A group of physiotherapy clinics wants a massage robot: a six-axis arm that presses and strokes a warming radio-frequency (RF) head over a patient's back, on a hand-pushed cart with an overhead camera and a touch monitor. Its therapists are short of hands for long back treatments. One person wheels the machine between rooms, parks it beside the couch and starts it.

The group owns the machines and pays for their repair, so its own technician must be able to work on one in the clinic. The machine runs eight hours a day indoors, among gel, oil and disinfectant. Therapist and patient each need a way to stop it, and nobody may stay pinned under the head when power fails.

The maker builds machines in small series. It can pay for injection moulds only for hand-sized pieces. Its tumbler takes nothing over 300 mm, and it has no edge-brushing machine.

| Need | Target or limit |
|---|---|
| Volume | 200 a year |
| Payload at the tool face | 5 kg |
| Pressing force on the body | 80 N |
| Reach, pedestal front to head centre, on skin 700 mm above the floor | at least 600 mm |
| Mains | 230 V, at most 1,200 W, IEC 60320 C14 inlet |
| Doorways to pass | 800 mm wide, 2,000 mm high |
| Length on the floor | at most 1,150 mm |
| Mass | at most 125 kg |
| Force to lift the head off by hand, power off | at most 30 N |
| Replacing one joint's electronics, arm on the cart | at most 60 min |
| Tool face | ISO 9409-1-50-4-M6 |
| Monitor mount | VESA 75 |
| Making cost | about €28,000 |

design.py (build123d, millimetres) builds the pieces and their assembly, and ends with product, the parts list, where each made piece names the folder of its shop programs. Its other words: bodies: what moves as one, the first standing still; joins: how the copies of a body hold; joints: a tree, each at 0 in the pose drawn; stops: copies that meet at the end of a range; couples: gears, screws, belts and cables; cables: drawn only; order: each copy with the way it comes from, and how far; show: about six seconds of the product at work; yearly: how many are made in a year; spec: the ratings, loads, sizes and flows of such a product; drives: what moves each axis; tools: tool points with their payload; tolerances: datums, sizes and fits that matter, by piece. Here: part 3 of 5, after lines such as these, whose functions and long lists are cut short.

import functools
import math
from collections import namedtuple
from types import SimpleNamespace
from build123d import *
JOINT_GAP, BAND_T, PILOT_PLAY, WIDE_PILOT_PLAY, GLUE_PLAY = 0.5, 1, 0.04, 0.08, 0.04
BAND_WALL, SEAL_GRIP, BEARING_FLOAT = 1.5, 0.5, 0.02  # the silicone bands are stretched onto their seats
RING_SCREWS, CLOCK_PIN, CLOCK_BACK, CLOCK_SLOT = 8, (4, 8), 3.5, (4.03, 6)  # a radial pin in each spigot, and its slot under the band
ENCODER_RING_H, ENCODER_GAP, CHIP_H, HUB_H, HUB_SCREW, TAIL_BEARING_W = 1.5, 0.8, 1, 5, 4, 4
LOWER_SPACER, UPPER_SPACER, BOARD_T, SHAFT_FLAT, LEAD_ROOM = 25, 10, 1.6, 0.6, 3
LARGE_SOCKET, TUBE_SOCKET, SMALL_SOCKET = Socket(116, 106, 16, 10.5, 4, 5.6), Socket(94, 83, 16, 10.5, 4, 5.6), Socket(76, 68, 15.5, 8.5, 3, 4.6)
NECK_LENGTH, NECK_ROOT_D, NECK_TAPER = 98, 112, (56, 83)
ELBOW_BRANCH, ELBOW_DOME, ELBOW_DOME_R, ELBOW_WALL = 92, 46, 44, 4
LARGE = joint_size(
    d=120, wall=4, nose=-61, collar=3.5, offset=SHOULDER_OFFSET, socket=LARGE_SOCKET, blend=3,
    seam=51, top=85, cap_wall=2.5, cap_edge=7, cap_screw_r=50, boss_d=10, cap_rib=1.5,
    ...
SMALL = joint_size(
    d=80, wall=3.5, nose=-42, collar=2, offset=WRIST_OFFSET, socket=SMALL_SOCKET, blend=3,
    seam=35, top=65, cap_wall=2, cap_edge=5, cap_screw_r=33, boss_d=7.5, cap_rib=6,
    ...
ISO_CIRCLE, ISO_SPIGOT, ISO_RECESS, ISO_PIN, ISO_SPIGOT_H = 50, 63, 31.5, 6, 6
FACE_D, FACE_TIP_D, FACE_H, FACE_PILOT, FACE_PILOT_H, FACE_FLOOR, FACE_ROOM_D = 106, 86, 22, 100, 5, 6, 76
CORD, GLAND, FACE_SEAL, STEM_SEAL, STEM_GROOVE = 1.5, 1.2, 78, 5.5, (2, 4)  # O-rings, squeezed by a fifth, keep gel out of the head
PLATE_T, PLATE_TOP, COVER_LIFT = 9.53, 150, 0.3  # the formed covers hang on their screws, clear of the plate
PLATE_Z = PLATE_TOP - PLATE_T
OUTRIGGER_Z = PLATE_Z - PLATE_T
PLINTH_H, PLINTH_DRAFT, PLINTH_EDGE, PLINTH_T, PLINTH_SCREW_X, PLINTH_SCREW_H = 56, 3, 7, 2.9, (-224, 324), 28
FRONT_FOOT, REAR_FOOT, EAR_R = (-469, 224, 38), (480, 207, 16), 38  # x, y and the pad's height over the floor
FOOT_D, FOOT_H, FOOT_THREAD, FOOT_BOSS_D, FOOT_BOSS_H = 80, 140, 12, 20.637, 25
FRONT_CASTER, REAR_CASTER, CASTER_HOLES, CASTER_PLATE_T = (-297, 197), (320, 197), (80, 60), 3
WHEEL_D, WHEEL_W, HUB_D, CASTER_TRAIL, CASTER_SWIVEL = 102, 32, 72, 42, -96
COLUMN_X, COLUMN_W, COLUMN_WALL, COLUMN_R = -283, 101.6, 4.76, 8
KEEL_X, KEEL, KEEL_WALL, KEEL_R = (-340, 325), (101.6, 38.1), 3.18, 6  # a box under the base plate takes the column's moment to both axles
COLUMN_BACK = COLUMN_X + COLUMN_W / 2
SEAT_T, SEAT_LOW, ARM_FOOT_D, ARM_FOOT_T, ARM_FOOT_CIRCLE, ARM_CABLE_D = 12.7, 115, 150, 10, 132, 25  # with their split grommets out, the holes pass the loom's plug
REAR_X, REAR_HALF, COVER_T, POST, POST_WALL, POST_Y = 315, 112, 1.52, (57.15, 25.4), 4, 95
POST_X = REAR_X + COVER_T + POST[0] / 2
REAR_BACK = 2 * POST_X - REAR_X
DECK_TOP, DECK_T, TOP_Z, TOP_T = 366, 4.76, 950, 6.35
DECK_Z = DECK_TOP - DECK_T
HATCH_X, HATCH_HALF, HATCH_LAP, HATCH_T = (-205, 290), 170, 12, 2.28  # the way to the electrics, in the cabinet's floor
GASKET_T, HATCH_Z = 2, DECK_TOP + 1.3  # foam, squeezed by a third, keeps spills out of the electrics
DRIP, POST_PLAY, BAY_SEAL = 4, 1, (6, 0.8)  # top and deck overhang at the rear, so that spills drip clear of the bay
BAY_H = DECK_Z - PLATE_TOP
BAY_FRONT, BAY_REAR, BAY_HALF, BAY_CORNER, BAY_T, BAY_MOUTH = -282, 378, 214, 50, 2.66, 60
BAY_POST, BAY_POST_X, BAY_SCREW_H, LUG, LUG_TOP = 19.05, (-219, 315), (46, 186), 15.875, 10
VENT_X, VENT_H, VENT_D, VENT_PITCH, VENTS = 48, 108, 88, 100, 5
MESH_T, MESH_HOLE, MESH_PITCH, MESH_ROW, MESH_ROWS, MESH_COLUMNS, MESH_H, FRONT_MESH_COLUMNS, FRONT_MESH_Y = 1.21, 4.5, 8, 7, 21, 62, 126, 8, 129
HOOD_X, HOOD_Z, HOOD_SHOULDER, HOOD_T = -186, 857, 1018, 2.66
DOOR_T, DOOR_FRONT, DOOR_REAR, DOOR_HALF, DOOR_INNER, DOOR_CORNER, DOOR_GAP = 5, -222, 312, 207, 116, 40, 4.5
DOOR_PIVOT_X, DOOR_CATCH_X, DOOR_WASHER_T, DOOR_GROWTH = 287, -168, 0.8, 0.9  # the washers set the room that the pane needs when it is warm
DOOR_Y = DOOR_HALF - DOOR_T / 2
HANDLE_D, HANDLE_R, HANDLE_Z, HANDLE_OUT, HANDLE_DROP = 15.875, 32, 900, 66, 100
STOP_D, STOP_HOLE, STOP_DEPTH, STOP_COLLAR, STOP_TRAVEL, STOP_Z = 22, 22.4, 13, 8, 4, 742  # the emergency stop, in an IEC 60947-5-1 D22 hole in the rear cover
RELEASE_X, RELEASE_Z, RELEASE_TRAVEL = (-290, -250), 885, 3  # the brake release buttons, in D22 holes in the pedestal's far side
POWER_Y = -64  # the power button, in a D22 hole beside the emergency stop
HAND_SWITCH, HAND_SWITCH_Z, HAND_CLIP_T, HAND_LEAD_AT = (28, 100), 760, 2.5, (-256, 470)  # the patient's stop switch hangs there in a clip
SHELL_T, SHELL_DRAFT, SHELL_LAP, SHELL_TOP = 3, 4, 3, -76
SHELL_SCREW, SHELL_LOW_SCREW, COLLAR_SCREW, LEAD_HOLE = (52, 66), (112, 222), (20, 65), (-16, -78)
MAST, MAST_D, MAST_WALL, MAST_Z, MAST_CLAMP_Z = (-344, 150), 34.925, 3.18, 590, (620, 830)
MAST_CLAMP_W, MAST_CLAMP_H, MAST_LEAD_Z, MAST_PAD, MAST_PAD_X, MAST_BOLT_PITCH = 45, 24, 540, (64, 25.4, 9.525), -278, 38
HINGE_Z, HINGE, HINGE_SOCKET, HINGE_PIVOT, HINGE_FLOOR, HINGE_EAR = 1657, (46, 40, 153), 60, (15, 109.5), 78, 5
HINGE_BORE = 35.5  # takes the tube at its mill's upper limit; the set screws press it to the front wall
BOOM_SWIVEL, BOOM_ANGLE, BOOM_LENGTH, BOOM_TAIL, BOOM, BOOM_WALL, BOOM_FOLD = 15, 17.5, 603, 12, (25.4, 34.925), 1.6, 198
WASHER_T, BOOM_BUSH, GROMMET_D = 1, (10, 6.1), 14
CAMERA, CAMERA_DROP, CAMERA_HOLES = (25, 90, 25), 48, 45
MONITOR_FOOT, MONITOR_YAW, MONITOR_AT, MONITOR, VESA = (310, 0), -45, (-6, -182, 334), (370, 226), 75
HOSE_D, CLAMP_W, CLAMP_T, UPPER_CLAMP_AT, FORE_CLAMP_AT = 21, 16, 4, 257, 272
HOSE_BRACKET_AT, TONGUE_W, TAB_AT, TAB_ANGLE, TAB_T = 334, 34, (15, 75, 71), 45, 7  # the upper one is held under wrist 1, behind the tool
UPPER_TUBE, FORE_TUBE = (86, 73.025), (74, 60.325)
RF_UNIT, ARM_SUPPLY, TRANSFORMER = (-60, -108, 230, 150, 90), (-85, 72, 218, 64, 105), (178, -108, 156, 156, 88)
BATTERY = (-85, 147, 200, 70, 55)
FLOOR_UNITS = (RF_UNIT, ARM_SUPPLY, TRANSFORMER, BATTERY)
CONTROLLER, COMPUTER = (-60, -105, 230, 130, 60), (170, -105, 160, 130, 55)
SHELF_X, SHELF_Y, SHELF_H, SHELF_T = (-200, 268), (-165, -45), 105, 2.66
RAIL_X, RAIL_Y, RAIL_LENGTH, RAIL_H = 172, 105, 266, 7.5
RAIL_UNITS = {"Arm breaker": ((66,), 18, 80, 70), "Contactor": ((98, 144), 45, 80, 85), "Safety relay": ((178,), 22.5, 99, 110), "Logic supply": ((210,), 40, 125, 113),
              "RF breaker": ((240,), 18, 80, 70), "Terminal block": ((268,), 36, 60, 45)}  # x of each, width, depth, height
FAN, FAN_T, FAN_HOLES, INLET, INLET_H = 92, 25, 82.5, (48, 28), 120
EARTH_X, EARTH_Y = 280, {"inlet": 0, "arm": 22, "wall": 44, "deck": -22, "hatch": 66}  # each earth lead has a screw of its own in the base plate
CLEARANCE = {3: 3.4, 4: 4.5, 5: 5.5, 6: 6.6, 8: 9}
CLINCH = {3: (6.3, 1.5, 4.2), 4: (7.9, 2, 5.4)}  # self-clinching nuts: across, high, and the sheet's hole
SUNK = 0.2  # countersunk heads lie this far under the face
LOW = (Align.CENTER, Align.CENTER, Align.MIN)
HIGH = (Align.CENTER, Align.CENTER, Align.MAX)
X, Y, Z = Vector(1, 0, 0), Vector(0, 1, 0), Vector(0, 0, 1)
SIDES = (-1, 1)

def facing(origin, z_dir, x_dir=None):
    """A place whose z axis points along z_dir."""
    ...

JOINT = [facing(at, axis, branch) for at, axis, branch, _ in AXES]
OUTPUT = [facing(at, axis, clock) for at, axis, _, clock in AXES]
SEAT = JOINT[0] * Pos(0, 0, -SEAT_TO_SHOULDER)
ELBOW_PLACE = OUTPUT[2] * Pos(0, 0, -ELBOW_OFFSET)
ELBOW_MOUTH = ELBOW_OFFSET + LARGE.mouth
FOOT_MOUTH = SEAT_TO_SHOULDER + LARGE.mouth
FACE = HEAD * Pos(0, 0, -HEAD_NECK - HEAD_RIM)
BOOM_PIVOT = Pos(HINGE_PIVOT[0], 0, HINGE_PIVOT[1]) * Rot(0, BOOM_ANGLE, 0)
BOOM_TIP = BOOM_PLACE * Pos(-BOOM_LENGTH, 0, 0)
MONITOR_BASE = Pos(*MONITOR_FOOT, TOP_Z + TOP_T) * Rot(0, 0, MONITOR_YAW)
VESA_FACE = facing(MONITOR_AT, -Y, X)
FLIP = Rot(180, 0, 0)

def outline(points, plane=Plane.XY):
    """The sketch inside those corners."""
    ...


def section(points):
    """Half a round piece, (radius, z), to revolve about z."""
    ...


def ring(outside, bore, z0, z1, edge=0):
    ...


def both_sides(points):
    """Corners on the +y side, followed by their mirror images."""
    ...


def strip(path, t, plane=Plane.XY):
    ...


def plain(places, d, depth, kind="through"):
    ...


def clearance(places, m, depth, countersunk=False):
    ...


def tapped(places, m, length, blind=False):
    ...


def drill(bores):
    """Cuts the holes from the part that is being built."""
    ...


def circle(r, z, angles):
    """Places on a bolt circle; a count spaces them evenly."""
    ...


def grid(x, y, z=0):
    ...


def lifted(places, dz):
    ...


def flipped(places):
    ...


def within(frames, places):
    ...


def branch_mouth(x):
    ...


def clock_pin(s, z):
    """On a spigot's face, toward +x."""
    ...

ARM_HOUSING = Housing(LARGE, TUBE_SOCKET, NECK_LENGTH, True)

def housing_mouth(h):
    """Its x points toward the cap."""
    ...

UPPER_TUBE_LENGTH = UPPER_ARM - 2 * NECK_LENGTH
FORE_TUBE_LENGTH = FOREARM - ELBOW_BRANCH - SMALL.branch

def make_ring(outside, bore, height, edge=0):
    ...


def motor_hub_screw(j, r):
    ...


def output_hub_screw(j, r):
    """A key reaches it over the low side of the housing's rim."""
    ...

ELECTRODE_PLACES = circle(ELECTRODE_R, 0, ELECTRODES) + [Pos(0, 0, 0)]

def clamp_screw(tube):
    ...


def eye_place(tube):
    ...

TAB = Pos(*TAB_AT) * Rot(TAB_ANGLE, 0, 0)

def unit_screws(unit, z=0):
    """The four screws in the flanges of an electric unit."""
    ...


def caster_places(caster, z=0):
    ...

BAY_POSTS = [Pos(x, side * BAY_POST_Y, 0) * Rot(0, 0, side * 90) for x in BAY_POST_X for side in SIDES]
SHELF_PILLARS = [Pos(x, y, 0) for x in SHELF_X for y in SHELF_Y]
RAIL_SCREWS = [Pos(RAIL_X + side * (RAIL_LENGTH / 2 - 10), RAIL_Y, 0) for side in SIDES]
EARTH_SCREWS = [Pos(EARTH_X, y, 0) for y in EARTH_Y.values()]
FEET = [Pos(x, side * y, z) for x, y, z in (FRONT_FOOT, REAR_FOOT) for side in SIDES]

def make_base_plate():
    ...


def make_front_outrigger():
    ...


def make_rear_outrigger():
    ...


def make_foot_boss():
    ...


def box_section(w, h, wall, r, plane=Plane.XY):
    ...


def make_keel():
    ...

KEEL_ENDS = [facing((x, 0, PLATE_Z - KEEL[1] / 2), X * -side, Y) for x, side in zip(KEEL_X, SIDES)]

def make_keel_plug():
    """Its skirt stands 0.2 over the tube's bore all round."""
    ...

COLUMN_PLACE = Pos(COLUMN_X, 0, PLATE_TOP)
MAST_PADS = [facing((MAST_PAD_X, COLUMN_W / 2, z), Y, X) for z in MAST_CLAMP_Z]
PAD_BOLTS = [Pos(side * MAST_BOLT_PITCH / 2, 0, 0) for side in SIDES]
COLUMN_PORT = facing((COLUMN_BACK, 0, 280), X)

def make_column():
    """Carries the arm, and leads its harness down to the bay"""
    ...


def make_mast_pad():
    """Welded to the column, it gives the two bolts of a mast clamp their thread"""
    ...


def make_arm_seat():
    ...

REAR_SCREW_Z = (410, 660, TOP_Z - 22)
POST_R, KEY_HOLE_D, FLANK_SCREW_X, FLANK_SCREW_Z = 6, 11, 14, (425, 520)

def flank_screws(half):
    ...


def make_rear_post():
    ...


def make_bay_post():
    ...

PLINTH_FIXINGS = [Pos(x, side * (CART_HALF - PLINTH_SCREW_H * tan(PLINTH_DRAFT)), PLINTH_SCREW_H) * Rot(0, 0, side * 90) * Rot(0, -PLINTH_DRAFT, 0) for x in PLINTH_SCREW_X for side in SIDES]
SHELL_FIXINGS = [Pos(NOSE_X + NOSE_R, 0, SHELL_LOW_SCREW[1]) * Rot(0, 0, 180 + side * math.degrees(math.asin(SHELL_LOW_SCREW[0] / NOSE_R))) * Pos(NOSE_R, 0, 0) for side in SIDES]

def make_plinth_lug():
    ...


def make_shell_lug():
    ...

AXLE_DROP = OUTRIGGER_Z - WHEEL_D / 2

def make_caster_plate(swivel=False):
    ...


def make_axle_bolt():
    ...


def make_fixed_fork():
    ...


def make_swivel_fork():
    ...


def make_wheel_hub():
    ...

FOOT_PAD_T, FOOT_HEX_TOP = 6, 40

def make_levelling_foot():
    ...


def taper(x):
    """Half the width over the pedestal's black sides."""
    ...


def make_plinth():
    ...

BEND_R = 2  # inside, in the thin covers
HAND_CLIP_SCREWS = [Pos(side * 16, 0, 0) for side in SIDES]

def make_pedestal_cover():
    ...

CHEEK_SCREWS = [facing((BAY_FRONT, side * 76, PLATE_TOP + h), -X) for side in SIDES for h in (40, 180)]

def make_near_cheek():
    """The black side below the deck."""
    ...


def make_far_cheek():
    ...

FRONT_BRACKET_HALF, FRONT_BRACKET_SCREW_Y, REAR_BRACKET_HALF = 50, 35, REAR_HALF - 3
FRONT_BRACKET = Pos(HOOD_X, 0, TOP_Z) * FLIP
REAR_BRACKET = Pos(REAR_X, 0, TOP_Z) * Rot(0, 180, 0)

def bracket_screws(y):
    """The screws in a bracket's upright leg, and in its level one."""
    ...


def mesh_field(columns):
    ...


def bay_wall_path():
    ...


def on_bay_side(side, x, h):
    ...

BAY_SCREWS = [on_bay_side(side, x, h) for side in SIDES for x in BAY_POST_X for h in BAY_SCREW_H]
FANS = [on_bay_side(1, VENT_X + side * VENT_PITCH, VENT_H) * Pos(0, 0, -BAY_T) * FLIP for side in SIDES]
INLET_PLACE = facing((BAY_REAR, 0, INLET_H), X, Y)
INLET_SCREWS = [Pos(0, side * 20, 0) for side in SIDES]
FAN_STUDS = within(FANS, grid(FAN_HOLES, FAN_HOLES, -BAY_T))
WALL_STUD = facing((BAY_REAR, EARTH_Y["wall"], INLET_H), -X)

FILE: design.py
CHEEK_NUTS = flipped(lifted(within([Pos(0, 0, -PLATE_TOP)], CHEEK_SCREWS), -BAY_T))
INLET_NUTS = flipped(lifted(within([INLET_PLACE], INLET_SCREWS), -BAY_T))


def bay_wall_holes():
    """For the self-clinching studs and nuts."""
    return plain(flipped([*FAN_STUDS, WALL_STUD]), 4, BAY_T) + plain(CHEEK_NUTS, CLINCH[4][2], BAY_T) + plain(INLET_NUTS, CLINCH[3][2], BAY_T)


def make_bay_wall():
    """The silver band round the electrics: five air holes behind each vent panel, and a small field of holes in each front return."""
    with BuildPart() as part:
        extrude(strip(bay_wall_path(), BAY_T, Plane.XY.offset(0.5)), BAY_H - 1, Z)
        with BuildSketch(Plane(INLET_PLACE)):
            RectangleRounded(INLET[0] + 1, INLET[1] + 1, 2)
        extrude(amount=-BAY_T, mode=Mode.SUBTRACT)
        drill(plain([on_bay_side(side, VENT_X + (k - VENTS // 2) * VENT_PITCH, VENT_H) for side in SIDES for k in range(VENTS)], VENT_D, BAY_T)
              + plain([facing((BAY_FRONT, side * FRONT_MESH_Y + u, MESH_H + v), -X) for side in SIDES for u, v in mesh_field(FRONT_MESH_COLUMNS)], MESH_HOLE, BAY_T)
              + plain(BAY_SCREWS, 5.5, BAY_T) + bay_wall_holes())
    return part.part


VENT_PANEL = (BAY_REAR - BAY_FRONT - 2 * BAY_CORNER, 8, BAY_H - 1)  # length, lower and upper edge
VENT_PANEL_SCREWS = [(x - VENT_X, h) for x in BAY_POST_X for h in BAY_SCREW_H]


def vent_panel_outline():
    length, low, high = VENT_PANEL
    return [(-length / 2, low), (length / 2, low), (length / 2, high), (-length / 2, high)]


def make_vent_panel():
    holes = [(u, MESH_H + v) for u, v in mesh_field(MESH_COLUMNS)] + VENT_PANEL_SCREWS
    rim = outline(vent_panel_outline()).wire()
    with BuildPart() as part:
        extrude(Face(rim, [Wire.make_circle(MESH_HOLE / 2, Plane((u, v, 0))) for u, v in holes]), MESH_T, Z, clean=False)
    return part.part


DOOR_PIVOTS = [Pos(DOOR_PIVOT_X, side * DOOR_Y, 0) for side in SIDES]
DOOR_STRIKES = [Pos(DOOR_CATCH_X, side * DOOR_Y, 0) * Rot(0, 0, 90 - 90 * side) for side in SIDES]
PIVOT_PIN, SHOE_WALL, CATCH, CATCH_FLANGE = 4, 1.5, (26, 14, 11), 2
DOOR_CATCHES = within(DOOR_STRIKES, [Pos(0, -DOOR_T / 2 - SHOE_WALL, 0)])
CATCH_SCREWS = [Pos(side * 18, -CATCH[1] / 2, 0) for side in SIDES]
HATCH_SCREWS = within([Pos(sum(HATCH_X) / 2, 0, 0)], grid(150, 2 * HATCH_HALF + HATCH_LAP) + grid(450, 2 * HATCH_HALF + HATCH_LAP) + grid(HATCH_X[1] - HATCH_X[0] + HATCH_LAP, 100))
MONITOR_LEAD, STOP_LEAD, POWER_LEAD, MONITOR_PORT_D = (POST_X + 5, 45), (POST_X - 4, -40), (POST_X - 4, POWER_Y), 20  # none lies over the mains inlet
DECK_PORTS = [Pos(*lead) for lead in (MONITOR_LEAD, STOP_LEAD, POWER_LEAD)]
DECK_STUD, HATCH_STUD = Pos(REAR_X - 7, EARTH_Y["deck"], DECK_T) * FLIP, Pos(EARTH_X, EARTH_Y["hatch"], HATCH_T) * FLIP


def hatch_outline(lap):
    return both_sides([(x + side * lap, HATCH_HALF + lap, 4 + lap) for x, side in zip(HATCH_X, SIDES)])


def deck_holes():
    return (clearance(lifted(BAY_POSTS, DECK_T), 4, DECK_T, countersunk=True) + plain(lifted(DOOR_PIVOTS, DECK_T), PIVOT_PIN + 0.2, DECK_T) + plain([DECK_STUD * FLIP], 4, DECK_T)
            + tapped(lifted(within(DOOR_CATCHES, CATCH_SCREWS) + HATCH_SCREWS, DECK_T), 3, DECK_T))


def post_sections(play):
    with BuildSketch() as sketch:
        with Locations(*[(POST_X, side * POST_Y) for side in SIDES]):
            RectangleRounded(POST[0] + 2 * play, POST[1] + 2 * play, POST_R + play)
    return sketch.sketch


def deck_outline():
    column = ARM_FOOT_D / 2 + 3
    return both_sides([(COLUMN_BACK + 1, column, 3), (BAY_FRONT, column, 2), (BAY_FRONT, BAY_HALF, BAY_CORNER), (BAY_REAR + DRIP, BAY_HALF, BAY_CORNER)])


def make_deck():
    """It roofs the whole bay, and is lowered over the rear posts."""
    with BuildPart() as part:
        extrude(outline(deck_outline()), DECK_T, Z)
        extrude(outline(hatch_outline(0)), DECK_T, Z, mode=Mode.SUBTRACT)
        extrude(post_sections(POST_PLAY), DECK_T, Z, mode=Mode.SUBTRACT)
        drill(plain(lifted(DECK_PORTS, DECK_T), MONITOR_PORT_D, DECK_T) + deck_holes())
    return part.part


def make_post_gasket():
    """It hugs both posts, and the rear covers stand on it"""
    lap = 2
    with BuildPart() as part:
        with BuildSketch():
            with Locations((POST_X, 0)):
                RectangleRounded(REAR_BACK - REAR_X + 2 * lap, 2 * (REAR_HALF + lap), 5)
                RectangleRounded(POST[0] - 8, 2 * POST_Y - POST[1] - 10, 3, mode=Mode.SUBTRACT)
            add(post_sections(0), mode=Mode.SUBTRACT)
        extrude(amount=GASKET_T)
    return part.part


def make_bay_seal():
    """Between the deck and the wall's rear edge"""
    with BuildPart() as part:
        Box(BAY_SEAL[0], 2 * (BAY_HALF - BAY_CORNER), BAY_SEAL[1], align=HIGH)
    return part.part


def hatch_holes():
    return clearance(lifted(HATCH_SCREWS, HATCH_T), 3, HATCH_T, countersunk=True)


def make_deck_hatch():
    with BuildPart() as part:
        extrude(outline(hatch_outline(HATCH_LAP)), HATCH_T, Z)
        drill(hatch_holes() + plain([HATCH_STUD * FLIP], 4, HATCH_T))
    return part.part


def make_hatch_gasket():
    with BuildPart() as part:
        extrude(outline(hatch_outline(HATCH_LAP)), GASKET_T, Z)
        extrude(outline(hatch_outline(0)), GASKET_T, Z, mode=Mode.SUBTRACT)
        drill(clearance(lifted(HATCH_SCREWS, GASKET_T), 3, GASKET_T))
    return part.part


TOP_SCREWS = within([FRONT_BRACKET], bracket_screws(FRONT_BRACKET_SCREW_Y)[1]) + within([REAR_BRACKET], bracket_screws(POST_Y)[1])
MONITOR_FOOT_R, MONITOR_FOOT_T = 29, 4
MONITOR_FOOT_SCREWS = circle(MONITOR_FOOT_R, 0, 4)


def top_holes():
    return (clearance(lifted(TOP_SCREWS, TOP_T - TOP_Z), 4, TOP_T, countersunk=True) + plain(lifted(DOOR_PIVOTS, TOP_T), PIVOT_PIN + 0.2, TOP_T)
            + tapped(within([Pos(0, 0, -TOP_Z) * MONITOR_BASE], MONITOR_FOOT_SCREWS), 4, TOP_T) + tapped(lifted(within(DOOR_CATCHES, CATCH_SCREWS), TOP_T), 3, TOP_T))


def top_outline():
    return both_sides([(HOOD_X + 1, taper(HOOD_X) + 2, 2), (DOOR_FRONT, taper(DOOR_FRONT) + 2, 3), (DOOR_FRONT, DOOR_HALF + 3, DOOR_CORNER), (DOOR_REAR + 1, DOOR_HALF + 3, 10),
                       (DOOR_REAR + 1, REAR_HALF, 4), (REAR_BACK + DRIP, REAR_HALF, 4)])


def make_top():
    with BuildPart() as part:
        extrude(outline(top_outline()), TOP_T, Z)
        drill(plain([Pos(*MONITOR_LEAD, TOP_T)], MONITOR_PORT_D, TOP_T) + top_holes())
    return part.part


def door_path():
    front, rear = DOOR_FRONT + DOOR_T / 2, DOOR_REAR - DOOR_T / 2
    return [(front, -DOOR_INNER), (front, -DOOR_Y, DOOR_CORNER - DOOR_T / 2), (rear, -DOOR_Y, 10 + DOOR_T / 2), (rear, -DOOR_INNER)]


DOOR_H = TOP_Z - DECK_TOP - 2 * DOOR_GAP - DOOR_GROWTH
# A door swings back until its pane lies against the handle
TO_HANDLE = Vector(REAR_BACK + HANDLE_OUT - DOOR_PIVOT_X, DOOR_Y - POST_Y)
DOOR_SWING = math.floor(180 + TO_HANDLE.get_angle(X) - math.degrees(math.asin((DOOR_T + HANDLE_D) / 2 / TO_HANDLE.length)))


def make_amber_door():
    """The same upside down, so one shape serves both sides."""
    with BuildPart() as part:
        extrude(strip(door_path(), DOOR_T), DOOR_H / 2, both=True)
    return part.part


def make_door_shoe(pin):
    """A spring clip on the pane's edge, which lies at z = 0."""
    floor = DOOR_GAP - DOOR_WASHER_T if pin else SHOE_WALL
    with BuildPart() as part:
        with Locations((0, 0, -floor)):
            Box(16, DOOR_T + 2 * SHOE_WALL, floor + 8, align=LOW)
            if pin:
                Cylinder(PIVOT_PIN / 2, 5.5, align=HIGH)
        Box(16, DOOR_T, 8, align=LOW, mode=Mode.SUBTRACT)
    return part.part


def make_door_catch():
    """Its poles lie on the strike; the slots let it be set to the door."""
    width, depth, height = CATCH
    with BuildPart() as part:
        with Locations((0, -depth / 2)):
            Box(width, depth, height, align=LOW)
            Box(width + 20, depth, CATCH_FLANGE, align=LOW)
        with BuildSketch():
            with Locations(*CATCH_SCREWS):
                SlotOverall(8, CLEARANCE[3], rotation=90)
        extrude(amount=CATCH_FLANGE, mode=Mode.SUBTRACT)
    return part.part


def rear_cover_path():
    x, y = POST[0] / 2 + COVER_T / 2, REAR_HALF - COVER_T / 2
    return both_sides([(0.3, y), (x, y, BEND_R + COVER_T / 2)])


REAR_COVER_SCREWS = [facing((POST[0] / 2 + COVER_T, side * POST_Y, z), X) for z in REAR_SCREW_Z for side in SIDES]
HANDLE_ENDS = [facing((POST[0] / 2 + COVER_T, side * POST_Y, HANDLE_Z), X) for side in SIDES]
STOP_PLACE, POWER_PLACE = (facing((POST[0] / 2 + COVER_T, y, STOP_Z), X, Y) for y in (0, POWER_Y))

def rear_cover(more):
    with BuildPart() as part:
        extrude(strip(rear_cover_path(), COVER_T, Plane.XY.offset(HATCH_Z)), TOP_Z - HATCH_Z - 0.5, Z)
        drill(plain(REAR_COVER_SCREWS, 5, COVER_T) + more)
    return part.part


def make_inner_cover():
    return rear_cover(plain(HANDLE_ENDS, KEY_HOLE_D, COVER_T))


def make_outer_cover():
    return rear_cover(plain(HANDLE_ENDS, 7, COVER_T) + plain(flank_screws(REAR_HALF), 5, COVER_T) + plain([STOP_PLACE, POWER_PLACE], STOP_HOLE, COVER_T))


def handle_holes():
    return tapped([facing((0, side * POST_Y, 0), -X) for side in SIDES], 6, 14, blind=True)


def make_handle():
    with BuildPart() as part:
        with BuildLine():
            FilletPolyline((0, -POST_Y, 0), (HANDLE_OUT, -POST_Y, 0), (HANDLE_OUT, -POST_Y, -HANDLE_DROP), (HANDLE_OUT, POST_Y, -HANDLE_DROP), (HANDLE_OUT, POST_Y, 0), (0, POST_Y, 0), radius=HANDLE_R)
        with BuildSketch(Plane((0, -POST_Y, 0), z_dir=X)):
            Circle(HANDLE_D / 2)
        sweep()
        drill(handle_holes())
    return part.part


NAME_PLATE, BOOM_PLATE, NAME_PLATE_T, PLATE_FRAME, PLATE_FRAME_T = (76, 38), (66, 28), 1.5, (86, 48), 1.21
DOOR_PLATE = facing((251, -DOOR_HALF, 906), -Y, X)


def name_plate(size, t=NAME_PLATE_T):
    with BuildPart() as part:
        with BuildSketch():
            RectangleRounded(*size, 3)
        extrude(amount=t)
    return part.part


def make_name_plate():
    return name_plate(NAME_PLATE)


def make_plate_frame():
    return name_plate(PLATE_FRAME, PLATE_FRAME_T)


def make_boom_plate():
    return name_plate(BOOM_PLATE)


# ---- Mast, boom, camera and monitor
MAST_STANDOFF_D, MAST_STANDOFF_BORE = 25.4, 9.525
MAST_STANDOFF = MAST[1] - MAST_CLAMP_W / 2 - COLUMN_W / 2 - MAST_PAD[2]
MAST_REACH, MAST_JAW, MAST_SLIT, MAST_LEG = MAST_PAD_X - MAST[0], 31, 2, 19
MAST_PINCH = facing((MAST_JAW - 7, MAST_CLAMP_W / 2, MAST_CLAMP_H / 2), Y)
MAST_LENGTH = HINGE_Z + HINGE_SOCKET - MAST_Z


def make_mast():
    return make_ring(MAST_D, MAST_D - 2 * MAST_WALL, MAST_LENGTH)


def make_mast_plug():
    """Three barbed ribs hold it in the mast's lower end"""
    r = MAST_D / 2 - MAST_WALL + 0.5
    with BuildPart() as part:
        revolve(section([(GROMMET_D / 2, -3), (MAST_D / 2, -3, 1.5), (MAST_D / 2, 0), *[(r - step, z + 4 * step) for z in (0, 4.5, 9) for step in (0, 1)], (r - 3, 13), (r - 3, 0), (GROMMET_D / 2, 0)]), Axis.Z)
    return part.part


def make_mast_standoff():
    return make_ring(MAST_STANDOFF_D, MAST_STANDOFF_BORE, MAST_STANDOFF)


def mast_clamp_outline():
    half, end = MAST_CLAMP_W / 2, MAST_REACH + MAST_BOLT_PITCH / 2 + 14
    return [(-half, half, half), (MAST_JAW, half, 2), (MAST_JAW, MAST_LEG - half, 7), (end, MAST_LEG - half, 2), (end, -half, 2), (-half, -half, half)]


def mast_clamp_holes():
    jaw = (MAST_CLAMP_W - MAST_SLIT) / 2
    return (clearance(within([facing((MAST_REACH, MAST_LEG - MAST_CLAMP_W / 2, MAST_CLAMP_H / 2), Y, X)], PAD_BOLTS), 8, MAST_LEG) + clearance([MAST_PINCH], 5, jaw)
            + tapped(lifted([MAST_PINCH], -jaw - MAST_SLIT), 5, 13, blind=True))


def make_mast_clamp():
    """A slit collar on the pedestal's far side, with its jaw and its bolted leg behind the mast"""
    with BuildPart() as part:
        extrude(outline(mast_clamp_outline()), MAST_CLAMP_H, Z)
        Cylinder(MAST_D / 2 + 0.02, MAST_CLAMP_H, align=LOW, mode=Mode.SUBTRACT)
        Box(MAST_REACH, MAST_SLIT, MAST_CLAMP_H, align=(Align.MIN, Align.CENTER, Align.MIN), mode=Mode.SUBTRACT)
        drill(mast_clamp_holes())
    return part.part


HINGE_SLOT, HINGE_SLOT_R, SILL_R, HINGE_FRONT_WALL, HINGE_EDGE = BOOM[0] + 2 * WASHER_T, 6.5, 3.5, 5, 3
HINGE_SET_SCREWS = [facing((HINGE[0] / 2, 0, z), X) for z in (15, 45)]
PIVOT_SCREW = BOOM_PIVOT * facing((0, HINGE[1] / 2, 0), Y)


def hinge_outline():
    half, high = HINGE[0] / 2, HINGE[2]
    return [(-half, 0), (half, 0), (half, 70, 8), (half + HINGE_EAR, 78, 8), (half + HINGE_EAR, 108, 8), (half, 116, 8), (half, high - 16, 8), (-8, high, 8), (-half, high, 4)]


def hinge_slot(floor=HINGE_FLOOR, top=HINGE[2] + 20, r=HINGE_SLOT_R):
    return [(-HINGE_SLOT / 2, top), (-HINGE_SLOT / 2, floor, r), (HINGE_SLOT / 2, floor, r), (HINGE_SLOT / 2, top)]


def hinge_window(r=SILL_R):
    """Seen along the boom, which rests on its sill."""
    return hinge_slot(-BOOM[1] / 2, 60, r)


def hinge_holes():
    cheek = (HINGE[1] - HINGE_SLOT) / 2
    return (plain([PIVOT_SCREW], BOOM_BUSH[1], cheek) + tapped(flipped(lifted([PIVOT_SCREW], -HINGE[1])), 6, cheek)
            + tapped(HINGE_SET_SCREWS, 5, (HINGE[0] - HINGE_BORE) / 2) + plain([Pos(0, 0, HINGE_SOCKET) * FLIP], GROMMET_D, HINGE_FLOOR - HINGE_SOCKET))


def make_boom_hinge():
    with BuildPart() as part:
        extrude(outline(hinge_outline(), Plane.XZ), HINGE[1] / 2, both=True)
        fillet([e for face in part.faces().filter_by(Axis.Y) for e in face.edges() if e.center().Z > 1], HINGE_EDGE)
        extrude(outline(hinge_window(), Plane(BOOM_PIVOT * Location(Plane.YZ))), 2 * HINGE[0], both=True, mode=Mode.SUBTRACT)
        extrude(outline(hinge_slot(), Plane.YZ.offset(HINGE_FRONT_WALL - HINGE[0] / 2)), HINGE[0] + HINGE_EAR, X, mode=Mode.SUBTRACT)
        Cylinder(HINGE_BORE / 2, HINGE_SOCKET, align=LOW, mode=Mode.SUBTRACT)
        Cone(HINGE_BORE / 2 + 0.5, HINGE_BORE / 2 - 0.5, 1, align=LOW, mode=Mode.SUBTRACT)
        drill(hinge_holes())
    return part.part


BOOM_R = 3
TIP_SCREWS = [facing((12, side * BOOM[0] / 2, 0), Y * side) for side in SIDES]
BOOM_LEAD_X, BOOM_SIDE_SCREWS = 60, [facing((-212, -BOOM[0] / 2, side * 8), -Y) for side in SIDES]


def boom_holes():
    tip = [Pos(-BOOM_LENGTH, 0, 0)]
    return (plain([facing((0, BOOM[0] / 2, 0), Y)], BOOM_BUSH[0] + 0.1, BOOM[0]) + clearance(within(tip, TIP_SCREWS), 3, BOOM_WALL)
            + plain([Pos(BOOM_LEAD_X - BOOM_LENGTH, 0, -BOOM[1] / 2) * FLIP], GROMMET_D, BOOM_WALL) + plain(BOOM_SIDE_SCREWS, 2.3, BOOM_WALL))


def boom_notch():
    """Open to the tail, so that the camera's lead is never sheared as the boom folds"""
    return both_sides([(BOOM_TAIL + 10, GROMMET_D / 2), (-20, GROMMET_D / 2, 6.5)])


def make_boom():
    with BuildPart() as part:
        extrude(box_section(*BOOM, BOOM_WALL, BOOM_R, Plane.YZ.offset(-BOOM_LENGTH)), BOOM_LENGTH + BOOM_TAIL)
        extrude(outline(boom_notch()), BOOM[1], -Z, mode=Mode.SUBTRACT)
        drill(boom_holes())
    return part.part


BRACKET_T, BRACKET_FOOT = 8, 5
CAMERA_SCREWS = [Pos(0, side * CAMERA_HOLES / 2, 0) for side in SIDES]


def make_camera_bracket():
    """Plugs the boom's tip, and spreads below it to the camera's two screws."""
    half, foot = BOOM[0] / 2, BRACKET_FOOT - CAMERA_DROP
    with BuildPart() as part:
        front = Plane.YZ.offset(-BRACKET_T)
        extrude(outline([(half, BOOM[1] / 2, BOOM_R), (-half, BOOM[1] / 2, BOOM_R), (-half, foot + 8, 8), (-half - 5, foot), (half + 5, foot), (half, foot + 8, 8)], front), BRACKET_T, X)
        with Locations((0, 0, -CAMERA_DROP)):
            Box(2 * BRACKET_T, CAMERA_HOLES + 11, BRACKET_FOOT, align=LOW)
        with BuildSketch(Plane.YZ):
            RectangleRounded(BOOM[0] - 2 * BOOM_WALL - 0.2, BOOM[1] - 2 * BOOM_WALL - 0.2, 2)
        extrude(amount=24)
        chamfer(part.edges().group_by(Axis.X)[-1], 1)
        drill(plain(TIP_SCREWS[:1], 2.3, BOOM[0]) + clearance(lifted(CAMERA_SCREWS, foot), 3, BRACKET_FOOT))
    return part.part


def camera_holes():
    return tapped(CAMERA_SCREWS, 3, 4.5, blind=True)


def make_depth_camera():
    with BuildPart() as part:
        with BuildSketch():
            RectangleRounded(*CAMERA[:2], 10)
        extrude(amount=-CAMERA[2])
        fillet(part.edges().filter_by(Plane.XY), 2)
        with Locations(*[(-CAMERA[0] / 2, side * 17, -8) for side in SIDES]):
            Box(2, 24, 2, mode=Mode.SUBTRACT)  # vents
        drill(camera_holes() + plain([Pos(0, y, -CAMERA[2]) * FLIP for y in (-32, -17, 12, 32)], 9, 1, "flat"))
    return part.part


MONITOR_POST_H, MONITOR_SWING, VESA_T = 42, 270, 3


def make_monitor_post():
    with BuildPart() as part:
        revolve(section([(0, 0), (MONITOR_FOOT_R + 6, 0), (MONITOR_FOOT_R + 6, MONITOR_FOOT_T, 1), (22, MONITOR_FOOT_T), (22, MONITOR_POST_H), (10, MONITOR_POST_H), (10, MONITOR_POST_H + 20), (0, MONITOR_POST_H + 20)]), Axis.Z)
        drill(clearance(lifted(MONITOR_FOOT_SCREWS, MONITOR_FOOT_T), 4, MONITOR_FOOT_T))
    return part.part


def make_monitor_arm():
    reach, knuckle, screen = 122, 168, MONITOR_AT[2]
    swing = Rot(0, 0, 7)
    with BuildPart() as part:
        revolve(section(ring(44, 0, MONITOR_POST_H + 0.05, MONITOR_POST_H + 38, 3)), Axis.Z)
        extrude(outline([(8, MONITOR_POST_H + 4, 6), (8, MONITOR_POST_H + 44, 10), (-reach, knuckle + 24, 14), (-reach - 14, knuckle - 12, 14), (-14, MONITOR_POST_H + 4, 6)], Plane(swing * Location(Plane.YZ))), 20, both=True)
        with Locations(*[swing * facing((0, y, z), X) for y, z in ((-14, MONITOR_POST_H + 30), (18 - reach, knuckle - 16))]):
            Cylinder(12, 45)  # caps of the pivots
        with Locations(swing * Pos(0, -reach, knuckle - 16)):
            Cylinder(23, 62, align=LOW)
            Cylinder(14, screen - knuckle + 36, align=LOW)
        with Locations((MONITOR_AT[0] + 10, MONITOR_AT[1], screen)):
            Box(30, -MONITOR_AT[1] - reach + 4, 32, align=(Align.CENTER, Align.MIN, Align.CENTER))
        with BuildSketch(Plane(VESA_FACE)):
            RectangleRounded(VESA + 18, VESA + 18, 8)
        extrude(amount=-VESA_T)
        drill(clearance(within([VESA_FACE], grid(VESA, VESA)), 4, VESA_T) + plain([Pos(0, 0, MONITOR_POST_H) * FLIP], 20.1, 21, "flat"))
    return part.part


MONITOR_BACK, MONITOR_FRONT, SCREEN, SCREEN_RISE = 14, 25, (356, 196), 9


def monitor_holes():
    return tapped(flipped(grid(VESA, VESA)), 4, 8, blind=True)


def make_monitor():
    with BuildPart() as part:
        with BuildSketch(Plane.XY.offset(MONITOR_BACK)):
            RectangleRounded(*MONITOR, 5)
        extrude(amount=MONITOR_FRONT - MONITOR_BACK)
        with BuildSketch():
            with Locations((0, -25)):
                RectangleRounded(MONITOR[0] - 20, 160, 10)
            with Locations((-MONITOR[0] / 2, -74)):
                RectangleRounded(28, 58, 8)  # cover of the plugs
        extrude(amount=MONITOR_BACK)
        with Locations((0, SCREEN_RISE, MONITOR_FRONT)):
            Box(*SCREEN, 2, mode=Mode.SUBTRACT)
        drill(monitor_holes())
    return part.part


def make_touch_screen():
    with BuildPart() as part:
        with Locations((0, SCREEN_RISE, MONITOR_FRONT)):
            Box(*SCREEN, 1, align=HIGH)
    return part.part


# ---- Electrics
UNIT_FLANGE, TERMINAL_H, TERMINAL_OUT = 2, 22, 8
SHELF_NUTS = flipped(unit_screws(CONTROLLER) + unit_screws(COMPUTER))


def make_shelf():
    (x0, x1), (y0, y1) = SHELF_X, SHELF_Y
    with BuildPart() as part:
        extrude(outline([(x0 - 8, y0 - 8, 5), (x1 + 8, y0 - 8, 5), (x1 + 8, y1 + 8, 5), (x0 - 8, y1 + 8, 5)]), SHELF_T, Z)
        drill(clearance(lifted(SHELF_PILLARS, SHELF_T), 4, SHELF_T) + plain(SHELF_NUTS, CLINCH[4][2], SHELF_T))
    return part.part


def make_unit(unit, finned=False):
    """A cased unit with two mounting flanges, and its terminals toward the middle of the bay; the battery has them on top."""
    x, y, length, width, height = unit
    with BuildPart() as part:
        Box(length, width, height, align=LOW)
        fillet(part.edges().group_by(Axis.Z)[-1].filter_by(Axis.X), 4)
        Box(length + 24, width, UNIT_FLANGE, align=LOW)
        with Locations((0, 0, height)):
            with GridLocations(1, 10, 1, 11):
                Box(length if finned else length / 2, 5, 16 if finned else 2, mode=Mode.SUBTRACT)
        with Locations((0, 0, height) if unit is BATTERY else (0, -math.copysign(width / 2, y), TERMINAL_H)):
            Box(length - 30, 2 * TERMINAL_OUT, 2 * TERMINAL_OUT)
        drill(clearance(within([Pos(-x, -y, 0)], unit_screws(unit, UNIT_FLANGE)), 4, UNIT_FLANGE))
    return part.part


def make_transformer():
    x, y, length, width, height = TRANSFORMER
    with BuildPart() as part:
        Box(length, width, UNIT_FLANGE, align=LOW)
        revolve(section([(0, 1), (width / 2 - 3, 1, 14), (width / 2 - 3, height, 18), (26, height, 10), (20, height - 8), (0, height - 8)]), Axis.Z)
        with Locations((0, width / 2 - 8, TERMINAL_H)):
            Box(60, 16 + 2 * TERMINAL_OUT, 16)
        drill(clearance(within([Pos(-x, -y, 0)], unit_screws(TRANSFORMER, UNIT_FLANGE)), 4, UNIT_FLANGE))
    return part.part


def make_din_rail():
    """EN 60715 top-hat rail, 35 x 7.5."""
    with BuildPart() as part:
        extrude(strip([(-17.5, RAIL_H - 0.5), (-13, RAIL_H - 0.5), (-13, 0.5), (13, 0.5), (13, RAIL_H - 0.5), (17.5, RAIL_H - 0.5)], 1, Plane.YZ), RAIL_LENGTH / 2, both=True)
        drill(clearance(within([Pos(-RAIL_X, -RAIL_Y, 1)], RAIL_SCREWS), 4, 1))
    return part.part


def make_rail_unit(name):
    _, width, depth, height = RAIL_UNITS[name]
    with BuildPart() as part:
        side = [(depth / 2, -4), (depth / 2, height - 15), (depth / 2 - 14, height - 15), (depth / 2 - 14, height)]
        hook = [(17.5, 0), (17.5, -1), (16, -1), (16, -4)]
        extrude(outline([*hook, *side, *[(-y, z) for y, z in (hook + side)[::-1]]], Plane.YZ), width / 2, both=True)
    return part.part


def make_fan():
    with BuildPart() as part:
        with BuildSketch():
            RectangleRounded(FAN, FAN, 5)
            Circle(VENT_D / 2, mode=Mode.SUBTRACT)
            Circle(17)
        extrude(amount=FAN_T)
        with PolarLocations(30, 4, 45):
            Box(32, 4, 3, align=LOW)
        with Locations((0, 0, 14)):
            with PolarLocations(28.5, 7):
                Box(26, 20, 1.2, rotation=(40, 0, 0))
        drill(clearance(grid(FAN_HOLES, FAN_HOLES, FAN_T), 4, FAN_T))
    return part.part


INLET_DEPTH, INLET_FLANGE = 55, 3


def make_mains_inlet():
    """IEC 60320 C14, with switch, fuses and filter."""
    with BuildPart() as part:
        with BuildSketch():
            RectangleRounded(*INLET, 2)
        extrude(amount=-INLET_DEPTH)
        Box(INLET[0] + 8, 50, INLET_FLANGE, align=LOW)
        with Locations((-10, 0, INLET_FLANGE)):
            Box(24.5, 16.5, 17, align=HIGH, mode=Mode.SUBTRACT)
        with Locations((15, 0, INLET_FLANGE)):
            Box(11, 17, 4, align=LOW)
        drill(clearance(lifted(INLET_SCREWS, INLET_FLANGE), 3, INLET_FLANGE))
    return part.part


def make_stop_switch():
    with BuildPart() as part:
        revolve(section([(0, -STOP_DEPTH), (STOP_D / 2, -STOP_DEPTH, -0.5), (STOP_D / 2, 0), (16, 0), (16, STOP_COLLAR, 2),
                         (7.05, STOP_COLLAR), (7.05, 2), (9, 2), (9, -STOP_TRAVEL), (0, -STOP_TRAVEL)]), Axis.Z)
    return part.part


def make_stop_button():
    head = STOP_COLLAR + STOP_TRAVEL + 1
    with BuildPart() as part:
        revolve(section([(0, 0), (8.95, 0), (8.95, 2), (7, 2), (7, head), (20, head), (20, head + 9, 6), (0, head + 9)]), Axis.Z)
    return part.part


def button_well(top):
    """The stepped bore in which a push button is captive."""
    return [(7.05, top), (7.05, 2), (9, 2), (9, -RELEASE_TRAVEL), (0, -RELEASE_TRAVEL)]


def make_release_switch():
    with BuildPart() as part:
        revolve(section([(0, -STOP_DEPTH), (STOP_D / 2, -STOP_DEPTH, -0.5), (STOP_D / 2, 0), (15, 0), (15, STOP_COLLAR + 3, 1), (11, STOP_COLLAR + 3), (11, 4), *button_well(4)]), Axis.Z)
    return part.part


def make_hand_switch():
    r, length = HAND_SWITCH[0] / 2, HAND_SWITCH[1]
    with BuildPart() as part:
        revolve(section([(0, -length), (5, -length), (r, 20 - length, 20), (r, 4, 4), *button_well(4)]), Axis.Z)
    return part.part


def make_push_button():
    with BuildPart() as part:
        revolve(section([(0, 0), (8.95, 0), (8.95, 2), (7, 2), (7, STOP_COLLAR, 1), (0, STOP_COLLAR)]), Axis.Z)
    return part.part


def make_hand_clip():
    r, t = HAND_SWITCH[0] / 2, HAND_CLIP_T
    with BuildPart() as part:
        with BuildSketch(Plane.YZ):
            Rectangle(12, 2 * t, align=(Align.CENTER, Align.MIN))
            with Locations((0, r + 2 * t)):
                Circle(r + t)
                Circle(r, mode=Mode.SUBTRACT)
                Polygon((0, 0), (2 * r, 1.2 * r), (-2 * r, 1.2 * r), align=None, mode=Mode.SUBTRACT)
        extrude(amount=10, both=True)
        Box(44, 14, t, align=LOW)
        drill(clearance(lifted(HAND_CLIP_SCREWS, t), 4, t))
    return part.part


# ---- Standard parts
CAP_HEAD = {3: 5.5, 4: 7, 5: 8.5, 6: 10, 8: 13}
BUTTON_HEAD = {3: 5.7, 4: 7.6, 6: 10.5}
CAP_KEY, SMALL_KEY = {3: 2.5, 4: 3, 5: 4, 6: 5, 8: 6}, {3: 2, 4: 2.5, 6: 4}
NUT = {3: (5.5, 2.4), 4: (7, 3.2), 12: (18, 10.8), 14: (19, 4), 16: (20, 4), 22: (27, 5)}


@functools.cache
def make_screw(standard, m, length):
    r = m / 2
    shank = [(0, -length), (r, -length, -0.1 * m)]
    if standard == "ISO4762":
        top, key, head = m, CAP_KEY[m], [(r, 0), (CAP_HEAD[m] / 2, 0), (CAP_HEAD[m] / 2, m, -0.1 * m)]
    elif standard == "ISO7380":
        top, key, head = 0.55 * m, SMALL_KEY[m], [(r, 0), (BUTTON_HEAD[m] / 2, 0), (BUTTON_HEAD[m] / 2, 0.1 * m), (0.7 * m, 0.55 * m, 0.45 * m)]
    elif standard == "ISO10642":
        top, key, head = 0, SMALL_KEY[m], [(r, -0.62 * m), (1.12 * m, 0)]
    elif standard == "TAPPING":
        top, key, head = 0.8 * m, 2, [(r, 0), (0.95 * m, 0), (0.95 * m, 0.8 * m, 0.4 * m)]
    else:
        top, key, head = 0, r, [(r, 0, -0.1 * m)]
    with BuildPart() as part:
        revolve(section([*shank, *head, (0, top)]), Axis.Z)
        with BuildSketch(Plane.XY.offset(top)):
            RegularPolygon(key / 2, 6, major_radius=False)
        extrude(amount=-0.4 * m, mode=Mode.SUBTRACT)
    return part.part


def make_nut(m, insert=0, size=None):
    across, height = size or NUT[m]
    with BuildPart() as part:
        with BuildSketch():
            RegularPolygon(across / 2, 6, major_radius=False)
            Circle(m / 2, mode=Mode.SUBTRACT)
        extrude(amount=height)
        if insert:
            revolve(section(ring(across - 0.4, m, height, height + insert)), Axis.Z)
    return part.part


def make_clinch_nut(m):
    across, height, shank = CLINCH[m]
    with BuildPart() as part:
        revolve(section([(m / 2, -0.9), (shank / 2, -0.9), (shank / 2, 0), (across / 2, 0), (across / 2, height), (m / 2, height)]), Axis.Z)
    return part.part


def make_o_ring(bore):
    with BuildPart() as part:
        Torus((bore + CORD) / 2, CORD / 2)
    return part.part


def make_grommet(hole, wall, bore):
    """Its flange lies on z = 0, and its barb catches behind the wall."""
    r, end = hole / 2, -wall - 1.5
    with BuildPart() as part:
        revolve(section([(bore / 2, 1.5), (r + 1.5, 1.5, 1), (r + 1.5, 0), (r + 0.2, 0), (r + 0.2, -wall), (r + 0.8, -wall), (r - 0.5, end), (bore / 2, end)]), Axis.Z)
    return part.part


def make_dowel(d, length):
    return make_ring(d, 0, length, -0.1 * d)


def make_diamond_pin():
    """Relieved where it enters the flange, so that it clocks the sensor and leaves the centring to the spigot."""
    with BuildPart() as part:
        add(make_dowel(ISO_PIN, 14))
        with BuildSketch(Plane.XY.offset(6)):
            Circle(ISO_PIN)
            add(outline(both_sides([(2.6, 0), (0, 3.8), (-2.6, 0)])), mode=Mode.SUBTRACT)
        extrude(amount=8, mode=Mode.SUBTRACT)
        revolve(section(ring(2 * ISO_PIN, ISO_PIN - 0.02, 6, 14)), Axis.Z, mode=Mode.SUBTRACT)
    return part.part


SPACER_STUD = 6


def spacer_holes(m, length):
    return tapped([Pos(0, 0, length)], m, 6.5, blind=True)


def make_spacer(m, length):
    with BuildPart() as part:
        with BuildSketch():
            RegularPolygon(CAP_HEAD[m] / 2, 6, major_radius=False)
        extrude(amount=length)
        Cylinder(m / 2, SPACER_STUD, align=HIGH)
        drill(spacer_holes(m, length))
    return part.part


# ---- Where the pieces stand
def at(places, piece):
    return [place * piece for place in places]


def sunk(places):
    return lifted(places, -SUNK)


def bearing_places(j):
    return [Pos(0, 0, j.front_bearing), Pos(0, 0, j.rear_bearing)]


def hub_screws(j):
    """They drive only an encoder ring: set finger-tight, on thread lock."""
    return [motor_hub_screw(j, j.shaft_d / 2 - SHAFT_FLAT + HUB_SCREW), output_hub_screw(j, j.tail_bearing[0] / 2 + HUB_SCREW)]


def clock_pins(s, *heights):
    """They end just under the band."""
    return lifted([clock_pin(s, z) for z in heights], (s.d - s.bore) / 2 - BAND_WALL - 0.2 - CLOCK_PIN[1])


SIZES = [LARGE] * 3 + [SMALL] * 3


def in_each_joint(places_of):
    return [frame * p for frame, j in zip(JOINT, SIZES) for p in places_of(j)]


LARGE_MOUTHS = [SEAT * Pos(0, 0, FOOT_MOUTH), JOINT[0] * branch_mouth(LARGE.branch), ELBOW_PLACE * Pos(0, 0, ELBOW_MOUTH)]
NECK_MOUTHS = within(JOINT[1:3], [branch_mouth(NECK_LENGTH)])
SMALL_MOUTHS = [ELBOW_PLACE * branch_mouth(ELBOW_BRANCH), *within(JOINT[3:], [branch_mouth(SMALL.branch)]), OUTPUT[5] * Pos(0, 0, SMALL.mouth)]
UPPER_TUBE_PLACE = JOINT[1] * housing_mouth(ARM_HOUSING)
CLOCK_PINS = [*[frame * p for frame, j in zip(OUTPUT, SIZES) for p in clock_pins(j.socket, j.mouth - CLOCK_BACK)],
              *within([UPPER_TUBE_PLACE], clock_pins(TUBE_SOCKET, -CLOCK_BACK, UPPER_TUBE_LENGTH + CLOCK_BACK)),
              *within(SMALL_MOUTHS[:1], clock_pins(SMALL_SOCKET, -CLOCK_BACK, FORE_TUBE_LENGTH + CLOCK_BACK))]
UPPER_CLAMP = JOINT[1] * branch_mouth(UPPER_CLAMP_AT) * Rot(0, 0, 42)
FORE_CLAMP = ELBOW_PLACE * branch_mouth(FORE_CLAMP_AT) * Rot(0, 0, 20)
HOSE_BRACKET = ELBOW_PLACE * branch_mouth(HOSE_BRACKET_AT)
UPPER_EYE, FORE_EYE = UPPER_CLAMP * eye_place(UPPER_TUBE), FORE_CLAMP * eye_place(FORE_TUBE)
CLAMP_SCREWS = [UPPER_CLAMP * clamp_screw(UPPER_TUBE), *within([FORE_CLAMP, HOSE_BRACKET], [clamp_screw(FORE_TUBE)])]
ELECTRODES_AT = within([FACE * Pos(0, 0, -FACE_H)], ELECTRODE_PLACES)
FLOOR = Pos(0, 0, PLATE_TOP)
SHELF = Pos(0, 0, PLATE_TOP + SHELF_H + SHELF_T)
FIXED_CASTERS = caster_places(FRONT_CASTER, OUTRIGGER_Z)
SWIVEL_PLATES = caster_places(REAR_CASTER, OUTRIGGER_Z)
SWIVELS = within(SWIVEL_PLATES, [Rot(0, 0, CASTER_SWIVEL)])
AXLES = within(FIXED_CASTERS, [facing((0, 0, -AXLE_DROP), Y)]) + within(SWIVELS, [facing((CASTER_TRAIL, 0, -AXLE_DROP), Y)])
DOOR_MIDDLE = Pos(0, 0, DECK_TOP + DOOR_GAP + DOOR_H / 2)
DOOR_EDGES = [DOOR_MIDDLE * turn * Pos(0, 0, -DOOR_H / 2) for turn in (Location(), FLIP)]
CATCHES = lifted(DOOR_CATCHES, DECK_TOP) + within(lifted(DOOR_CATCHES, TOP_Z), [Rot(0, 180, 0)])
EARTH_STUDS = [FLOOR * WALL_STUD, Pos(0, 0, DECK_Z) * DECK_STUD, Pos(0, 0, HATCH_Z) * HATCH_STUD]
PANEL_EARTHS = [stud * Pos(0, 0, t) for stud, t in zip(EARTH_STUDS, (BAY_T, DECK_T, HATCH_T))]
REAR_POSTS = [Pos(POST_X, side * POST_Y, PLATE_TOP) for side in SIDES]
CAMERA_LEAD_D, MONITOR_LEAD_D, RF_LEAD_D, HAND_LEAD_D = 4, 6, 6, 4
HOSE_CUFFS = [SEAT * Pos(*LEAD_HOLE), HOSE_BRACKET * TAB]
FLANK_GAP = REAR_HALF - COVER_T - POST_Y - POST[1] / 2
OUTER_COVER, INNER_COVER = Pos(POST_X, 0, 0), Pos(POST_X, 0, 0) * Rot(0, 0, 180)
MAST_CLAMPS = [Pos(*MAST, z - MAST_CLAMP_H / 2) for z in MAST_CLAMP_Z]
CAMERA_PLACE = BOOM_TIP * Pos(0, 0, -CAMERA_DROP)
MONITOR_PLACE = MONITOR_BASE * VESA_FACE
LUG_BEHIND = [Pos(-PLINTH_T - LUG / 2, 0, 0)]


def rail_places(name):
    return [Pos(x, RAIL_Y, PLATE_TOP + RAIL_H) for x in RAIL_UNITS[name][0]]


if __name__ == "__main__":
    large_joints, small_joints, large_outputs, small_outputs = JOINT[:3], JOINT[3:], OUTPUT[:3], OUTPUT[3:]
    panel_screw, short_screw, lock_nut = make_screw("ISO7380", 4, 10), make_screw("ISO7380", 4, 8), make_nut(4, 1.8)
    assembly = Compound(children=[
        Pos(0, 0, PLATE_Z) * make_base_plate(),  # Base plate-1
        Pos(0, 0, PLATE_Z - KEEL[1] / 2) * make_keel(),  # Keel-1
        *at(KEEL_ENDS, make_keel_plug()),  # Keel plug
        COLUMN_PLACE * make_column(),  # Column-1
        *at(MAST_PADS, make_mast_pad()),  # Mast pad
        COLUMN_PORT * make_grommet(ARM_CABLE_D, COLUMN_WALL, ARM_CABLE_D - 5),  # Column grommet-1
        SEAT * Pos(0, 0, -SEAT_T) * make_arm_seat(),  # Arm seat-1
        *at(REAR_POSTS, make_rear_post()),  # Rear post
        *at(within([FLOOR], BAY_POSTS), make_bay_post()),  # Bay post
        *at(within(within([FLOOR], PLINTH_FIXINGS), LUG_BEHIND), make_plinth_lug()),  # Plinth lug
        *at(within(SHELL_FIXINGS, [Pos(-SHELL_T - LUG / 2 - 0.1, 0, 0)]), make_shell_lug()),  # Shell lug
        Pos(0, 0, OUTRIGGER_Z) * make_front_outrigger(),  # Front outrigger-1
        Pos(0, 0, OUTRIGGER_Z) * make_rear_outrigger(),  # Rear outrigger-1
        *at(lifted(caster_places(FRONT_FOOT) + caster_places(REAR_FOOT), OUTRIGGER_Z - FOOT_BOSS_H), make_foot_boss()),  # Foot boss
        *at(FEET, make_levelling_foot()),  # Levelling foot
        *at(FEET, make_ring(FOOT_D - 2, 0, FOOT_PAD_T, 1.5)),  # Foot pad
        *at(lifted(FEET, FOOT_HEX_TOP), make_nut(FOOT_THREAD)),  # Foot lock nut

        *at(FIXED_CASTERS, make_fixed_fork()),  # Fixed fork
        *at(SWIVEL_PLATES, make_caster_plate(swivel=True)),  # Caster plate
        *at(SWIVELS, make_swivel_fork()),  # Swivel fork
        *at(AXLES, make_axle_bolt()),  # Caster axle
        *at(AXLES, make_wheel_hub()),  # Wheel
        *at(lifted(AXLES, -WHEEL_W / 2), make_ring(WHEEL_D, HUB_D + GLUE_PLAY, WHEEL_W, 10)),  # Tyre
        *at(within(FIXED_CASTERS + SWIVEL_PLATES, flipped(grid(*CASTER_HOLES, -CASTER_PLATE_T))), make_screw("ISO4762", 8, 22)),  # Caster screw
        FLOOR * Pos(*RF_UNIT[:2]) * make_unit(RF_UNIT, finned=True),  # RF generator-1
        FLOOR * Pos(*ARM_SUPPLY[:2]) * make_unit(ARM_SUPPLY),  # Arm supply-1
        FLOOR * Pos(*TRANSFORMER[:2]) * make_transformer(),  # Transformer-1
        FLOOR * Pos(*BATTERY[:2]) * make_unit(BATTERY),  # Backup battery-1
        *at([p for unit in FLOOR_UNITS for p in unit_screws(unit, PLATE_TOP + UNIT_FLANGE)], panel_screw),  # Unit screw
        *at(within([FLOOR], SHELF_PILLARS), make_spacer(4, SHELF_H)),  # Shelf pillar
        SHELF * Pos(0, 0, -SHELF_T) * make_shelf(),  # Shelf-1
        *at(within([SHELF * Pos(0, 0, -SHELF_T)], SHELF_NUTS), make_clinch_nut(4)),  # Shelf nut
        SHELF * Pos(*CONTROLLER[:2]) * make_unit(CONTROLLER),  # Arm controller-1
        SHELF * Pos(*COMPUTER[:2]) * make_unit(COMPUTER, finned=True),  # Computer-1
        *at(within([SHELF], SHELF_PILLARS + unit_screws(CONTROLLER, UNIT_FLANGE) + unit_screws(COMPUTER, UNIT_FLANGE)), short_screw),  # Shelf screw
        Pos(RAIL_X, RAIL_Y, PLATE_TOP) * make_din_rail(),  # DIN rail-1
        *at(lifted(RAIL_SCREWS, PLATE_TOP + 1), panel_screw),  # Rail screw
        *at(lifted(EARTH_SCREWS, PLATE_TOP + 1), panel_screw),  # Earth screw
        *at(within([FLOOR], EARTH_SCREWS) + PANEL_EARTHS, make_ring(12, 4.3, 1)),  # Earth terminal
        *at(EARTH_STUDS, make_ring(4, 0, 12)),  # Earth stud
        *at(lifted(PANEL_EARTHS, 1), lock_nut),  # Earth nut
        *at(rail_places("Arm breaker"), make_rail_unit("Arm breaker")),  # Arm breaker
        *at(rail_places("Contactor"), make_rail_unit("Contactor")),  # Contactor
        *at(rail_places("Safety relay"), make_rail_unit("Safety relay")),  # Safety relay
        *at(rail_places("Logic supply"), make_rail_unit("Logic supply")),  # Logic supply
        *at(rail_places("RF breaker"), make_rail_unit("RF breaker")),  # RF breaker
        *at(rail_places("Terminal block"), make_rail_unit("Terminal block")),  # Terminal block
        FLOOR * make_bay_wall(),  # Bay wall-1
        *at(within([FLOOR], FANS), make_fan()),  # Fan
        *at(within([FLOOR], FAN_STUDS), make_ring(4, 0, 35)),  # Fan stud
        *at(within([FLOOR], lifted(FAN_STUDS, BAY_T + FAN_T)), lock_nut),  # Fan nut
        *at(within([FLOOR], INLET_NUTS), make_clinch_nut(3)),  # Inlet nut
        *at(within([FLOOR], CHEEK_NUTS), make_clinch_nut(4)),  # Cheek nut
        FLOOR * INLET_PLACE * make_mains_inlet(),  # Mains inlet-1
        *at(within([FLOOR * INLET_PLACE], lifted(INLET_SCREWS, INLET_FLANGE)), make_screw("ISO4762", 3, 8)),  # Inlet screw
        *at([on_bay_side(side, VENT_X, PLATE_TOP) for side in SIDES], make_vent_panel()),  # Vent panel
        *at(within([FLOOR], lifted(BAY_SCREWS, MESH_T)), panel_screw),  # Vent screw
        Location() * make_near_cheek(),  # Near cheek-1
        Location() * make_far_cheek(),  # Far cheek-1
        *at(lifted(CHEEK_SCREWS, COVER_T), short_screw),  # Cheek screw
        FLOOR * make_plinth(),  # Plinth-1
        *at(within(within([FLOOR], PLINTH_FIXINGS), [branch_mouth(0)]), panel_screw),  # Plinth screw
        Pos(0, 0, DECK_Z) * make_deck(),  # Deck-1
        *at(sunk(lifted(BAY_POSTS, DECK_TOP)), make_screw("ISO10642", 4, 12)),  # Deck screw
        Pos(BAY_REAR - 0.2, 0, DECK_Z) * make_bay_seal(),  # Bay seal-1
        Pos(0, 0, DECK_TOP) * make_post_gasket(),  # Post gasket-1
        *at(lifted(DECK_PORTS, DECK_TOP), make_grommet(MONITOR_PORT_D, DECK_T, MONITOR_LEAD_D)),  # Deck grommet
        Pos(0, 0, HATCH_Z) * make_deck_hatch(),  # Deck hatch-1
        Pos(0, 0, HATCH_Z - GASKET_T) * make_hatch_gasket(),  # Hatch gasket-1
        *at(sunk(lifted(HATCH_SCREWS, HATCH_Z + HATCH_T)), make_screw("ISO10642", 3, 8)),  # Hatch screw
        *at(CATCHES, make_door_catch()),  # Door catch
        *at(within(CATCHES, lifted(CATCH_SCREWS, CATCH_FLANGE)), make_screw("ISO4762", 3, 8)),  # Catch screw
        Location() * make_pedestal_cover(),  # Pedestal cover-1
